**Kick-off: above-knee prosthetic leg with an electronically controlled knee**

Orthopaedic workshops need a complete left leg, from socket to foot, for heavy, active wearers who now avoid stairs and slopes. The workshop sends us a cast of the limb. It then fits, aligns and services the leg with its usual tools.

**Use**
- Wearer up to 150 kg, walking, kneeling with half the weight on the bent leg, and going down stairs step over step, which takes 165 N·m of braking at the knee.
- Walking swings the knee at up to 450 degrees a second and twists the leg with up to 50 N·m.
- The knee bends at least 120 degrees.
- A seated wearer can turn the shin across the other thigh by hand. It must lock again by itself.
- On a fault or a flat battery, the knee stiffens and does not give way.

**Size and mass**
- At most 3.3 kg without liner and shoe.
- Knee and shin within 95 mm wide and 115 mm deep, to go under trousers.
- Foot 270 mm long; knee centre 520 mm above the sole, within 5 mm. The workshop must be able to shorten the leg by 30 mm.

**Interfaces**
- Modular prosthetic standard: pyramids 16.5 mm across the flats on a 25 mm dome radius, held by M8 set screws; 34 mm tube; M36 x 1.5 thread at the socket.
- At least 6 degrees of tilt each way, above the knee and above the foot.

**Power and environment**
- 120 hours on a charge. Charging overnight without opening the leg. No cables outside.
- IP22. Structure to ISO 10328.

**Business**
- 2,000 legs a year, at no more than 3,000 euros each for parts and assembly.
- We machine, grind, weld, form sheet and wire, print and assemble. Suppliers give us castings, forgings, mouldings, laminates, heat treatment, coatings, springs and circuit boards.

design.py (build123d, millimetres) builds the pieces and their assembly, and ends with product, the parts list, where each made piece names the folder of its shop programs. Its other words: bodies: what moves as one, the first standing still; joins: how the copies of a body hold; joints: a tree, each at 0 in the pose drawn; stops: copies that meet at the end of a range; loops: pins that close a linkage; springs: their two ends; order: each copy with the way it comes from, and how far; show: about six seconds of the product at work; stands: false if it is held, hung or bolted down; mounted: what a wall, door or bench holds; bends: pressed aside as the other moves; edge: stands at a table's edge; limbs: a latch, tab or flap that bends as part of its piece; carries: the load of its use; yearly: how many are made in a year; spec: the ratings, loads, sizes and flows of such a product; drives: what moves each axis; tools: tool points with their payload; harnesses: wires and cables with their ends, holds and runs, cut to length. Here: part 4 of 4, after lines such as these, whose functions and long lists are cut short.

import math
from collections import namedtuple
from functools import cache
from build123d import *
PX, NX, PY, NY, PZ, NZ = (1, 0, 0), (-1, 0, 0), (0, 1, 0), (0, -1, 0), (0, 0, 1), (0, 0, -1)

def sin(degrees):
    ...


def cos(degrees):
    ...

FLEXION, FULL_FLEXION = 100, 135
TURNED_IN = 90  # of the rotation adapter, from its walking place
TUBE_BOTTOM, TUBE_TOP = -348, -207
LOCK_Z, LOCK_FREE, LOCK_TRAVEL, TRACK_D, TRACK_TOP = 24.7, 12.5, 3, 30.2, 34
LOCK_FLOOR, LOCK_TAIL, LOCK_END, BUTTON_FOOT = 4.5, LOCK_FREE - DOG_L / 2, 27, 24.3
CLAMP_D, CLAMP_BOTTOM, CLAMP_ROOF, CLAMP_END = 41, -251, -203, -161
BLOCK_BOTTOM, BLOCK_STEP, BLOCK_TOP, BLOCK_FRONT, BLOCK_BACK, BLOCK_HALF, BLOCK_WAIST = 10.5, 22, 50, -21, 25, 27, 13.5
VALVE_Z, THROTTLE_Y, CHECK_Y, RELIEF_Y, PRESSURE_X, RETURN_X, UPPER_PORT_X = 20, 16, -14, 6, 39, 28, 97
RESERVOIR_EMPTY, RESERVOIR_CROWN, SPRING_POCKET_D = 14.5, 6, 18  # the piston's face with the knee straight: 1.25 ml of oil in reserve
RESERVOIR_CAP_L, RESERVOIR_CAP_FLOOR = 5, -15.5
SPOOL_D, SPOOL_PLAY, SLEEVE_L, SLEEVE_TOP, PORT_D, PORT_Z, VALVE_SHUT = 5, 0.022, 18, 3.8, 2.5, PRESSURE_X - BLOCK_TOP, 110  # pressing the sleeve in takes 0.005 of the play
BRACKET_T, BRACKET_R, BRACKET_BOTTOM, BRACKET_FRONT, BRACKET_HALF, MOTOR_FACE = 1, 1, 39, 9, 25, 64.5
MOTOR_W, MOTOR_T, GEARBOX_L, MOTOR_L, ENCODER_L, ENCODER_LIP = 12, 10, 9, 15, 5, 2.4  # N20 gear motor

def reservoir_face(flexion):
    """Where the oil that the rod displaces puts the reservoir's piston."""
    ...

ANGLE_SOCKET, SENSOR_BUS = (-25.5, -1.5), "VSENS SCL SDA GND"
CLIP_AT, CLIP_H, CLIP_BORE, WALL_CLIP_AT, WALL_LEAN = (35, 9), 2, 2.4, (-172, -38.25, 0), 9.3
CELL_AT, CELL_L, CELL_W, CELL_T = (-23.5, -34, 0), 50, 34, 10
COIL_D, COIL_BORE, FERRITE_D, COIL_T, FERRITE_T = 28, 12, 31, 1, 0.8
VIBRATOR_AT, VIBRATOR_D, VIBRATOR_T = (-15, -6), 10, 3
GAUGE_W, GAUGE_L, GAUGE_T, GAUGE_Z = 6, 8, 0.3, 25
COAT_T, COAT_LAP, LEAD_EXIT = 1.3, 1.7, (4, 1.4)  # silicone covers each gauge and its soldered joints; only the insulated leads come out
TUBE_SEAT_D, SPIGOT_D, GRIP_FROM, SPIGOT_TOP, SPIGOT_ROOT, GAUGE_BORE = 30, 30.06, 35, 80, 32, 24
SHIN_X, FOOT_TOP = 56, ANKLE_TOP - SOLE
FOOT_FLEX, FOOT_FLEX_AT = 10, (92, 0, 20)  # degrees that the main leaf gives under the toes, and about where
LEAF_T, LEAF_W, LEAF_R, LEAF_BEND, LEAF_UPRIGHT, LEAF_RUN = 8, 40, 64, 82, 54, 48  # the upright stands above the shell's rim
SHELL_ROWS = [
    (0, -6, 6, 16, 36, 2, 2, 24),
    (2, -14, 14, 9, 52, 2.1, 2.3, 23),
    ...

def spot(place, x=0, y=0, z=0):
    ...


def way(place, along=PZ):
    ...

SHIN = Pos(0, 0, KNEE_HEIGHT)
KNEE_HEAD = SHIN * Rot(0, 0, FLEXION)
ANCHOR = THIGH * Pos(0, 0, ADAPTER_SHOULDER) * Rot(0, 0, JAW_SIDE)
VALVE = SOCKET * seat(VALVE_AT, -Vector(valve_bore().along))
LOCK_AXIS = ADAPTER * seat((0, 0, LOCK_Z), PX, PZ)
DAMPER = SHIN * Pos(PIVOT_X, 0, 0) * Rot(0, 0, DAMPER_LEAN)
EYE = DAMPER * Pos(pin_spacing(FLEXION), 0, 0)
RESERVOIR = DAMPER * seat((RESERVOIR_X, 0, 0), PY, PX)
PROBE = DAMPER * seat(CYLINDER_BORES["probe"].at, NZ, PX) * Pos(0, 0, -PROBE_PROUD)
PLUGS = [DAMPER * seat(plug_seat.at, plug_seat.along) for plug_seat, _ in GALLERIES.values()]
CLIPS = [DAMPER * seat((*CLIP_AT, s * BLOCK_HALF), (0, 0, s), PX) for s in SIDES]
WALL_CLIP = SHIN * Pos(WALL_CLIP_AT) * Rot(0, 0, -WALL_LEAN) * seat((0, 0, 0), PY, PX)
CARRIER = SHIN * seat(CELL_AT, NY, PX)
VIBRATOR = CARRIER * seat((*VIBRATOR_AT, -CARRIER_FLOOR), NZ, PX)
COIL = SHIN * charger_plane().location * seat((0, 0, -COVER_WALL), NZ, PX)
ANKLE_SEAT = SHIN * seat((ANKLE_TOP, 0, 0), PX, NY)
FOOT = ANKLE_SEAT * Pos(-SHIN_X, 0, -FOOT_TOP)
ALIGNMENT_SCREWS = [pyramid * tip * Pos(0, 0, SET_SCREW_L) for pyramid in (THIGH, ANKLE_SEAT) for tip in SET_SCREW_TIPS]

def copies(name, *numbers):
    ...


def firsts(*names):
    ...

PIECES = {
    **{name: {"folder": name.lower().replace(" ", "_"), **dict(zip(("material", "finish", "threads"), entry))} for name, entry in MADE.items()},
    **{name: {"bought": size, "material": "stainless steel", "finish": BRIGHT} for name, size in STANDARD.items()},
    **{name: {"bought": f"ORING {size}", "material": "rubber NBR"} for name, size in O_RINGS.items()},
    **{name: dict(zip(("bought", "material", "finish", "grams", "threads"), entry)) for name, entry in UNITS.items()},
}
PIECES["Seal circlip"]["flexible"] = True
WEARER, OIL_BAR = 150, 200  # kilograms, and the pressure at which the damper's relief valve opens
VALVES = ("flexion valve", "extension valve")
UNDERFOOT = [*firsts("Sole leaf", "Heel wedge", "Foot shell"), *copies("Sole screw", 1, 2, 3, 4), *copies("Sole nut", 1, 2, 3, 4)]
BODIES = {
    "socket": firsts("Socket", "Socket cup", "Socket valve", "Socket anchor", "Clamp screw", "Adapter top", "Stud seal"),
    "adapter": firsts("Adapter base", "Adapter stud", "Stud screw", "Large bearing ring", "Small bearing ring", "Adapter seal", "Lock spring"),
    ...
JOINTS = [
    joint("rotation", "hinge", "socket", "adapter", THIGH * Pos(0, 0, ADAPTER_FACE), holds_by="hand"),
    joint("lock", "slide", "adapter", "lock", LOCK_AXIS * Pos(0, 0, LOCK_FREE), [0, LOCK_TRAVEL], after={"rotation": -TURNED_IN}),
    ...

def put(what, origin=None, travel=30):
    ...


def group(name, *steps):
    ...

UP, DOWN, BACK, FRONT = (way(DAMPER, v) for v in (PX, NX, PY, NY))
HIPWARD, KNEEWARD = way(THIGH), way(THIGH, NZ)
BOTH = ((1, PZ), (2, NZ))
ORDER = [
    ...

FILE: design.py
    group("damper", put("Cylinder-1"), put("Relief insert-1", DOWN, 50), *(put(f"Gallery plug-{n}", way(place, NZ)) for n, place in enumerate(PLUGS, 1)), put("Eye bush-2", PZ, 40),
          *(put(copies(name), UP, 90) for name in ("Check seat", "Check ball", "Check spring", "Check ring", "Check plug")), *(put(f"@throttle {n}", UP, 90) for n in (1, 2)),
          put("@reservoir piston", FRONT, 40), put("Reservoir spring-1", FRONT, 40), put("Reservoir cap-1", FRONT),
          put("@valve drive", UP, 90), put("Motor hood-1", BACK), put(copies("Bracket screw"), BACK), put("@piston", UP, 90), put("@guide", UP, 50), put("@rod eye", UP),
          put("Bleed ring-1", UP), put("Bleed plug-1", UP), put("Fill ring-1", BACK), put("Fill screw-1", BACK), put("Oil thermistor-1", PZ), *(put(f"Cable clip-{n}", side) for n, side in BOTH), put("Lower pin-1", PZ, 50)),
    *(group(f"holder {n}", put(f"Bearing holder-{n}"), put([f"Knee bearing cup-{n}", f"Knee bearing needles-{n}"], side)) for n, side in BOTH),
    group("stop", put("Stop bar-1"), *(put(f"{name}-{n}", side) for n, side in BOTH for name in ("Flexion stop", "Stop ring"))),
    group("yoke", put("Stop yoke-1"), put(copies("Upper insert"), PY), put(copies("Yoke screw"), PY, 50)),
    group("knee joint", put("Knee head-1"), put("Timing shim-1", HIPWARD), put("Pyramid-1", HIPWARD), put("Cross pin-1", PZ, 40), put("Knee axle-1", PZ, 60), put("Axle screw-1", KNEEWARD), put("Magnet cup-1", PZ), put("Angle magnet-1", PZ),
          *(put(copy, KNEEWARD, 50) for copy in copies("Extension bumper")), put("Head cap-1", way(KNEE_HEAD, NY), 50), put("@damper", DOWN, 50), put("Upper pin-1", PZ, 60),
          *(put(what, side) for n, side in BOTH for what in (f"Dust seal-{n}", f"Thrust washer-{n}")), put("@holder 1", PZ), put("@stop", NZ, 70), put("@holder 2", NZ),
          put(copies("Sensor spacer"), PZ), put("Angle board-1", PZ), put(copies("Sensor screw"), PZ), put("@yoke", NY, 50), put(copies("Holder screw", 1, 2, 3, 4), PY, 80)),
    group("battery", put("Cell carrier-1"), put("Cell-1", NY), put("Vibrator-1", PY)),
    group("clamp", put("Tube clamp-1"), put("Lead grommet-1", NX, 50), put("Clamp screw-2", NZ)),
    group("sensor tube", put("Tube receiver-1"), put(copies("Strain gauge"), PX, 70), {"put": copies("Gauge coat"), "in_place": "poured"}, put("Drain pipe-1", PX, 70),
          put("Load board-1", PX), put("Black ring-1", PX, 70), put("Tube-1", PX, 70)),
    group("cover", put("Rear cover-1"), put("Charging coil-1", NY, 50)),
    group("ankle", put("Ankle body-1"), put("Timing shim-2", PX), put("Pyramid-2", PX), put("Cross pin-2", PY)),
    group("foot", put("Main leaf-1"), put("Heel wedge-1", NX), put("Sole leaf-1", NX), put(copies("Sole screw", 1, 2, 3, 4), NX), put(copies("Sole nut", 1, 2, 3, 4), PX), put("@ankle", NY, 40),
          put("Backing plate-1", PY), put(copies("Foot washer"), PY), put(copies("Foot bolt"), PY), put("Foot shell-1", NY, 230)),
    group("bolt", put("Lock bolt-1"), put("Lock seal-1", way(LOCK_AXIS))),
    group("top", put("Adapter top-1"), put("Stud seal-1", KNEEWARD)),
    group("rotation adapter", put("Adapter base-1"), put("Lock spring-1", way(LOCK_AXIS)), put("Lock pin-1", HIPWARD), put("@bolt", way(LOCK_AXIS)), put("Release button-1", way(LOCK_AXIS)),
          *(put(what, HIPWARD) for what in (*firsts("Large bearing ring", "Adapter seal"), "@top", *firsts("Small bearing ring", "Adapter stud", "Stud screw")))),
    group("socket", put("Socket anchor-1"), put("Socket-1", HIPWARD, 50), put("Socket cup-1", HIPWARD, 250), put("Socket valve-1", way(VALVE))),
    put(copies("Lower insert")), put("Frame-1", NY, 90), *(put(f"Oval insert-{n}", side) for n, side in BOTH), put("Cable clip-3", PY, 90),
    {"put": ["@clamp"], "path": [[9, 0, 0], [0, 70, 0]]}, *(put(copies(f"Ear {name}"), PY, 70) for name in ("dowel", "washer", "screw")),
    put("Main board-1", PY, 90), put("Board lid-1", PY, 90), put("@battery", PY, 90), put(copies("Tapping screw", *range(1, 7)), PY, 90),
    put("@sensor tube", NX, 60),
    put("@knee joint", PY, 90), put(copies("Insert screw"), PY, 80), put(copies("Pin screw"), PY, 70),
    put("@cover", PY, 50), put(copies("Tapping screw", *range(7, 11)), PY, 60),
    put("@foot", NX), *(put(f"Alignment screw-{n + 1}", way(ALIGNMENT_SCREWS[n]), 14) for n in range(4, 8)),
    put("@rotation adapter", HIPWARD), *(put(f"Alignment screw-{n + 1}", way(ALIGNMENT_SCREWS[n]), 14) for n in range(4)),
    put("@socket", HIPWARD), put("Clamp screw-1", way(ANCHOR, PY), 60),
]


def gait(flexion, bending, stretching, seconds, foot=0):
    """A knee angle, with each throttle so far shut."""
    move = {"knee": flexion - FLEXION, "reservoir": reservoir_face(flexion) - reservoir_face(FLEXION), "foot spring": foot}
    return {"move": {**move, "flexion valve": bending * VALVE_SHUT, "extension valve": stretching * VALVE_SHUT}, "seconds": seconds}


SHOW = [
    {"move": {"rotation": -TURNED_IN}, "seconds": 1.2},
    {"move": {"lock": LOCK_TRAVEL}, "seconds": 0.2},
    gait(4, 0.8, 0.6, 1.1, -FOOT_FLEX / 2),  # heel strike
    gait(16, 1, 0.6, 0.5),  # stance flexion
    gait(1, 0, 1, 0.6, FOOT_FLEX),  # roll over the toes
    gait(65, 0.6, 0, 0.8),  # swing
    gait(4, 0.8, 0.6, 0.8),
    gait(125, 0.3, 0, 1.3),  # kneeling
]


# Rails: VBAT  3.7 V, the protected cell (BT1, cell lead, with its thermistor); a Qi receiver charges it with 0.4 A from the coil (J2, coil lead) and turns the pad down
#        VSYS  3.7 V, fused at 1 A; if the cell drops out, a reserve capacitor gives it 1.2 J, where one stroke of a throttle takes 0.1 J
#        VMOT1, VMOT2  3.3 V, 0.6 A each, switched, for the H-bridges of the valve motors (J3 and J4, valve leads, 0.2 A running)
#        +3V3  3.3 V, 0.6 A, for controller, motion sensor, radio, beeper and vibrator (J7, vibrator lead)
#        VSENS 3.3 V, 0.6 A, switched off while the leg is at rest, for encoders, angle sensor, thermistor and strain gauges (30 mA)
# Inputs: the motors' Hall encoders (valve leads) go to timers, the oil's thermistor (J3) to the converter; knee angle (J5, angle lead) and tube load (J6, clamp and tube leads) share the I2C bus.
# After every reset and rest each throttle is run onto its shut stop, which is the safe side, and its encoder is zeroed there.
# There is no stop button: on a fault, hot oil or a low cell the knee beeps, vibrates and sets its throttles to a safe resistance, which they keep without current.
def plug(ref, keyed=None, board="Main board-1", **more):
    return {"board": board, "ref": ref, **({"keyed": keyed} if keyed else {}), **more}


def lead(unit, place, at, out, row, **more):
    return {"on": unit, "by": "lead", "at": spot(place, *at), "out": way(place, out), "row": way(place, row), "pitch": 0.9, **more}


def taped(to, place, at, along):
    return {"by": "tape", "on": to, "at": spot(place, *at), "along": way(place, along)}


def clipped(n, place):
    return {"clip": {"by": f"Cable clip-{n}", "at": spot(place, z=CLIP_H), "along": way(place, PX)}}


def harness(name, after, start, end, via, cores, holds=None, cover=None):
    """One bundle of AWG30 PTFE wires, pin to pin; cores are (net, colour, amps)."""
    wires = [[net, f"a.{pin}", f"b.{pin}", f"AWG30 {colour} PTFE", amps] for pin, (net, colour, amps) in enumerate(cores, 1)]
    return {"name": name, "after": after, "ends": {"a": start, "b": end}, "holds": holds or {}, "runs": [{"via": ["a", *via, "b"], **({"cover": cover} if cover else {})}], "wires": wires}


def valve_lead(n, side):
    """Long enough to be plugged in before the knee joint goes into the frame."""
    cores = [(f"M{n}A", "red", 0.2), ("VSENS", "orange", 0.01), (f"E{n}A", "yellow", 0.001), (f"E{n}B", "green", 0.001), ("GND", "black", 0.01), (f"M{n}B", "white", 0.2)]
    start = lead(f"Valve motor-{n}", DAMPER, (MOTOR_FACE + GEARBOX_L + MOTOR_L, THROTTLE_Y - (MOTOR_W + ENCODER_LIP) / 2, side * VALVE_Z), NX, PZ)
    via = [60, *(spot(DAMPER, x, y, side * z) for x, y, z in ((74, 8, 23), (62, 7, 24.5), (50, 7, 28.5))), "clip",
           100, spot(SHIN, -156, 2, side * 27), spot(SHIN, -138, -6, side * 31), spot(SHIN, -118, -10, side * 27)]
    return harness(f"{VALVES[n - 1]} lead", f"Cable clip-{n}", start, plug(f"J{n + 2}"), via, cores, clipped(n, CLIPS[n - 1]))


def with_thermistor(loom):
    loom["ends"]["t"] = lead("Oil thermistor-1", PROBE, (0, 0, 0), NZ, PX)
    loom["runs"].append({"via": ["t", 22, "clip"]})
    loom["wires"] += [[net, f"t.{pin}", f"b.{pin + 6}", "AWG30 grey PTFE", 0.001] for pin, net in enumerate(("TEMP", "GND"), 1)]
    return loom

def gauge_lead(n, side, net):
    start = lead(f"Strain gauge-{n}", ANKLE_SEAT, (side * (GAUGE_BORE / 2 - GAUGE_T + 0.05 - COAT_T), 0, GAUGE_Z + GAUGE_L - 1), (-side, 0, 0), (0, side, 0))
    via = [85, *(spot(ANKLE_SEAT, side * x, side * y, z) for x, y, z in ((4, 0, 33), (0, 5, 39), (-6, 4, 47), (0, 5, 56), (7, 3, 66)))]
    return harness(f"{net.lower()} gauge lead", f"Strain gauge-{n}", start, plug(f"J{n + 1}", board="Load board-1", out=list(NX)), via,
                   [("VSENS", "red", 0.004), (f"{net}_P", "green", 0.001), (f"{net}_N", "white", 0.001), ("GND", "black", 0.004)])


def inline(mate, out):
    """Where the tube is unplugged to be cut to length: drawn off, both halves hang outside."""
    return {"by": "PicoBlade 4", "mates": mate, "body": "shin", "at": spot(SHIN, CLAMP_BOTTOM + 5), "out": list(out), "row": list(PZ)}


BUS = list(zip(SENSOR_BUS.split(), ("red", "yellow", "blue", "black"), (0.02, 0.001, 0.001, 0.02)))
HARNESSES = [
    harness("cell lead", "@battery", lead("Cell-1", CARRIER, (-CELL_L / 2, 0, CELL_T / 2), NX, PY), plug("BT1"), [50, spot(SHIN, -54, -32, 0), spot(SHIN, -61, -15, 0)],
            [("VBAT", "red", 0.5), ("GND", "black", 0.5), ("NTC", "white", 0.001)]),
    harness("vibrator lead", "@battery", lead("Vibrator-1", VIBRATOR, (-VIBRATOR_D / 2, 0, VIBRATOR_T / 2), NX, PY), plug("J7", "too short for the coil's socket"), [45, spot(SHIN, -61, -16, -15)],
            [("+3V3", "red", 0.07), ("VIB", "blue", 0.07)]),
    harness("tube lead", "@sensor tube", plug("J1", board="Load board-1", after="Load board-1"), inline("clamp lead.a", NX),
            [100, *(spot(SHIN, -280 + 4 * k, 10 * cos(90 * k), 10 * sin(90 * k)) for k in range(5))], BUS),
    harness("clamp lead", "Main board-1", inline("tube lead.b", PX), plug("J6", "same pins as the angle sensor's socket"),
            [55, spot(SHIN, -230, 10, 0), spot(SHIN, -220, 0, 10), "grommet", 60, spot(SHIN, -196, -4, 0), spot(SHIN, -189, -25, 0), "clip", 33, spot(SHIN, -158, -35, 7), "wall", 21], BUS,
            {"grommet": {"by": "Lead grommet-1", "at": spot(SHIN, TUBE_TOP + 1.5), "along": list(PX)}, **clipped(3, WALL_CLIP), "wall": taped("Frame-1", SHIN, (-146, -38.3, 15.5), PX)}),
    harness("angle lead", "Angle board-1", plug("J1", board="Angle board-1"), plug("J5", "same pins as the tube's socket"),
            [32, "cheek", 45], BUS, {"cheek": {**taped("Frame-1", SHIN, (-61, 0, 36.8), NX), "after": "@knee joint"}}),
    with_thermistor(valve_lead(1, 1)),
    valve_lead(2, -1),
    harness("coil lead", "@battery", lead("Charging coil-1", COIL, (0, -COIL_D / 2, COIL_T / 2), NY, PX), plug("J2", "the vibrator's lead does not reach it"),
            [135, spot(SHIN, -165, 22, -29), spot(SHIN, -145, 12, -33), spot(SHIN, -120, -4, -35), spot(SHIN, -104, -12, -36), "cheek", 35],
            [("COIL", "white", 0.4), ("AC2", "white", 0.4)], {"cheek": taped("Frame-1", SHIN, (-89, -14, -36.3), PX)}, "twisted"),
    gauge_lead(1, 1, "FRONT"),
    gauge_lead(2, -1, "REAR"),
]

THREADLOCKED = [
    ("Adapter stud-1", "Adapter base-1"), ("Stud screw-1", "Adapter base-1"), ("Clamp screw-1", "Socket anchor-1"), *((copy, "Stop yoke-1") for copy in copies("Yoke screw")),
    ("Pyramid-1", "Knee head-1"), ("Axle screw-1", "Knee head-1"), ("Piston-1", "Piston rod-1"), ("Rod eye-1", "Piston rod-1"),
    *((copy, "Cylinder-1") for copy in [*firsts("Rod guide", "Reservoir cap"), *copies("Bracket screw")]), *((copy, "Ankle body-1") for copy in ["Pyramid-2", *copies("Foot bolt")]),
    *(pair for n in (1, 2) for pair in ((f"Spool screw-{n}", f"Valve coupling-{n}"), (f"Ear screw-{n}", f"Lower insert-{n}"), (f"Pin screw-{n}", "Tube clamp-1"), (f"Sensor screw-{n}", "Bearing holder-1"))),
    *((f"{name} screw-{n}", f"{into}-{(n + 1) // 2}") for name, into in (("Holder", "Upper insert"), ("Motor", "Valve motor")) for n in (1, 2, 3, 4)),
]

product = {
    "name": "Above-knee prosthetic leg with a microprocessor hydraulic knee",
    "yearly": 2000,
    "pieces": PIECES,
    "bodies": BODIES,
    "joins": [
        # Epoxy beds and seals the clamped wall
        ["Socket-1", "Socket anchor-1", "glue"], ["Socket cup-1", "Socket-1", "glue"],
        ["Cross pin-1", "Knee head-1", "press"], ["Cross pin-2", "Ankle body-1", "press"],
        ["Socket valve-1", "Socket-1", "glue"], ["Lock pin-1", "Lock bolt-1", "press"], ["Release button-1", "Lock bolt-1", "glue"],
        ["Head cap-1", "Knee head-1", "glue"], ["Magnet cup-1", "Knee axle-1", "glue"], ["Angle magnet-1", "Magnet cup-1", "glue"], ["Upper pin-1", "Knee head-1", "press"],
        *([copy, "Knee head-1", "snap"] for copy in copies("Extension bumper")), *([copy, "Stop bar-1", "press"] for copy in copies("Flexion stop")),
        *([f"Knee bearing cup-{n}", f"Bearing holder-{n}", "press"] for n in (1, 2)),
        *([copy, "Frame-1", "glue"] for name in ("Oval insert", "Upper insert") for copy in copies(name)),
        *(["Frame-1", copy, "overmould"] for copy in copies("Lower insert")), *([copy, "Tube clamp-1", "press"] for copy in copies("Ear dowel")),
        ["Tube clamp-1", "Frame-1", "glue"],  # bedded in epoxy on collar and saddles; the slit half stays free
        ["Cell-1", "Cell carrier-1", "glue"], ["Vibrator-1", "Cell carrier-1", "glue"], ["Charging coil-1", "Rear cover-1", "glue"],  # adhesive tape
        *([copy, "Cylinder-1", "glue"] for copy in copies("Cable clip")), ["Cable clip-3", "Frame-1", "glue"],  # adhesive tape
        ["Eye bush-1", "Rod eye-1", "press"], ["Wiper-1", "Rod guide-1", "press"], ["Lead grommet-1", "Tube clamp-1", "press"],
        ["Oil thermistor-1", "Cylinder-1", "glue"], *([f"Stop pin-{n}", f"Valve spool-{n}", "press"] for n in (1, 2)),
        *([copy, "Cylinder-1", "press"] for copy in ["Eye bush-2", "Relief insert-1", *copies("Check seat"), *copies("Valve sleeve")]),
        *([f"Gallery plug-{n + 1}", "Cylinder-1", "press"] for n in range(len(PLUGS))),  # a pin spreads each plug, whose ribs bite into the seat
        ["Main leaf-1", "Sole leaf-1", "glue"],  # epoxy under the bolted pad stops fretting, and keeps steel from aluminium
        ["Heel wedge-1", "Sole leaf-1", "glue"], ["Tube receiver-1", "Tube-1", "press"], *([copy, "Tube receiver-1", "glue"] for copy in [*firsts("Load board", "Drain pipe"), *copies("Strain gauge"), *copies("Gauge coat")]),
        ["Drain pipe-1", "Load board-1", "glue"],
        *([*pair, "glue"] for pair in THREADLOCKED),
    ],
    "joints": JOINTS,
    # The leaf bends all along its curve
    "limbs": [{"name": "foot spring", "of": "Main leaf-1", "box": [[FOOT_FLEX_AT[0], -LEAF_W, 0], [SHELL_ROWS[-1][0], LEAF_W, FOOT_FLEX_AT[2] + LEAF_T]], "at": spot(FOOT, *FOOT_FLEX_AT), "axis": way(FOOT, NY),
               "range": [-FOOT_FLEX / 2, FOOT_FLEX], "with": UNDERFOOT}],
    "bends": [["Heel wedge-1", "Main leaf-1"]],
    "loops": [{"between": ["rod", "knee head"], "at": spot(EYE), "axis": list(PZ)}],
    "stops": [
        {"joint": "knee", "at": -FLEXION, "between": ["Extension bumper-1", "Stop yoke-1"]},
        {"joint": "knee", "at": FULL_FLEXION - FLEXION, "between": ["Knee head-1", "Flexion stop-1"]},
        *({"joint": "lock", "at": end, "between": ["Lock pin-1", "Adapter base-1"]} for end in (0, LOCK_TRAVEL)),
        *({"joint": name, "at": end, "between": [f"Stop pin-{n}", f"Valve sleeve-{n}"]} for n, name in enumerate(VALVES, 1) for end in (0, VALVE_SHUT)),
    ],
    "springs": [
        {"copy": "Lock spring-1", "from": ["adapter", spot(LOCK_AXIS, z=LOCK_FLOOR)], "to": ["lock", spot(LOCK_AXIS, z=LOCK_TAIL)]},
        {"copy": "Reservoir spring-1", "from": ["cylinder", spot(RESERVOIR, z=BLOCK_FRONT + RESERVOIR_CAP_FLOOR)], "to": ["reservoir", spot(RESERVOIR, z=reservoir_face(FLEXION) - RESERVOIR_CROWN)]},
    ],
    # The knee has no drive: the wearer's hip swings it, and the motors only set how hard the damper brakes.
    # A spool takes 0.009 to 0.012 N m: 0.005 for its seal, which behind the drain groove sees only the reservoir's 6 to 12 bar, and the rest at its foot.
    "drives": [{"joint": name, "by": [f"Valve motor-{n}", f"Valve motor shaft-{n}"], "rated": 0.015, "peak": 0.05, "speed": 840, "brake": False} for n, name in enumerate(VALVES, 1)],
    "tools": [{"on": "Foot shell-1", "at": spot(FOOT, SHIN_X), "payload_kg": WEARER}],
    "harnesses": HARNESSES,
    "order": ORDER,
    "show": SHOW,
    "stands": False,
    "edge": [0, -1, -120],
    "mounted": ["Socket-1"],  # on the wearer's thigh
    "carries": [{"on": ["Sole leaf-1"], "newtons": 9.8 * WEARER, "way": list(PX)}],
    "spec": {
        "grams": 3300,
        "volts": 3.7, "watts": 0.07, "run_hours": 120, "ip": 22,
        "loads": [{"in": "Cylinder-1", "bar": OIL_BAR}],
        "flows": [{"of": "oil", "bar": OIL_BAR, "in": spot(DAMPER, x, 9), "out": spot(RESERVOIR, z=RESERVOIR_EMPTY + 2), "open": {valve: 0}, "shut": {valve: VALVE_SHUT}, "bore": 1}
                  for valve, x in zip(VALVES, (PRESSURE_X, UPPER_PORT_X))],
    },
}
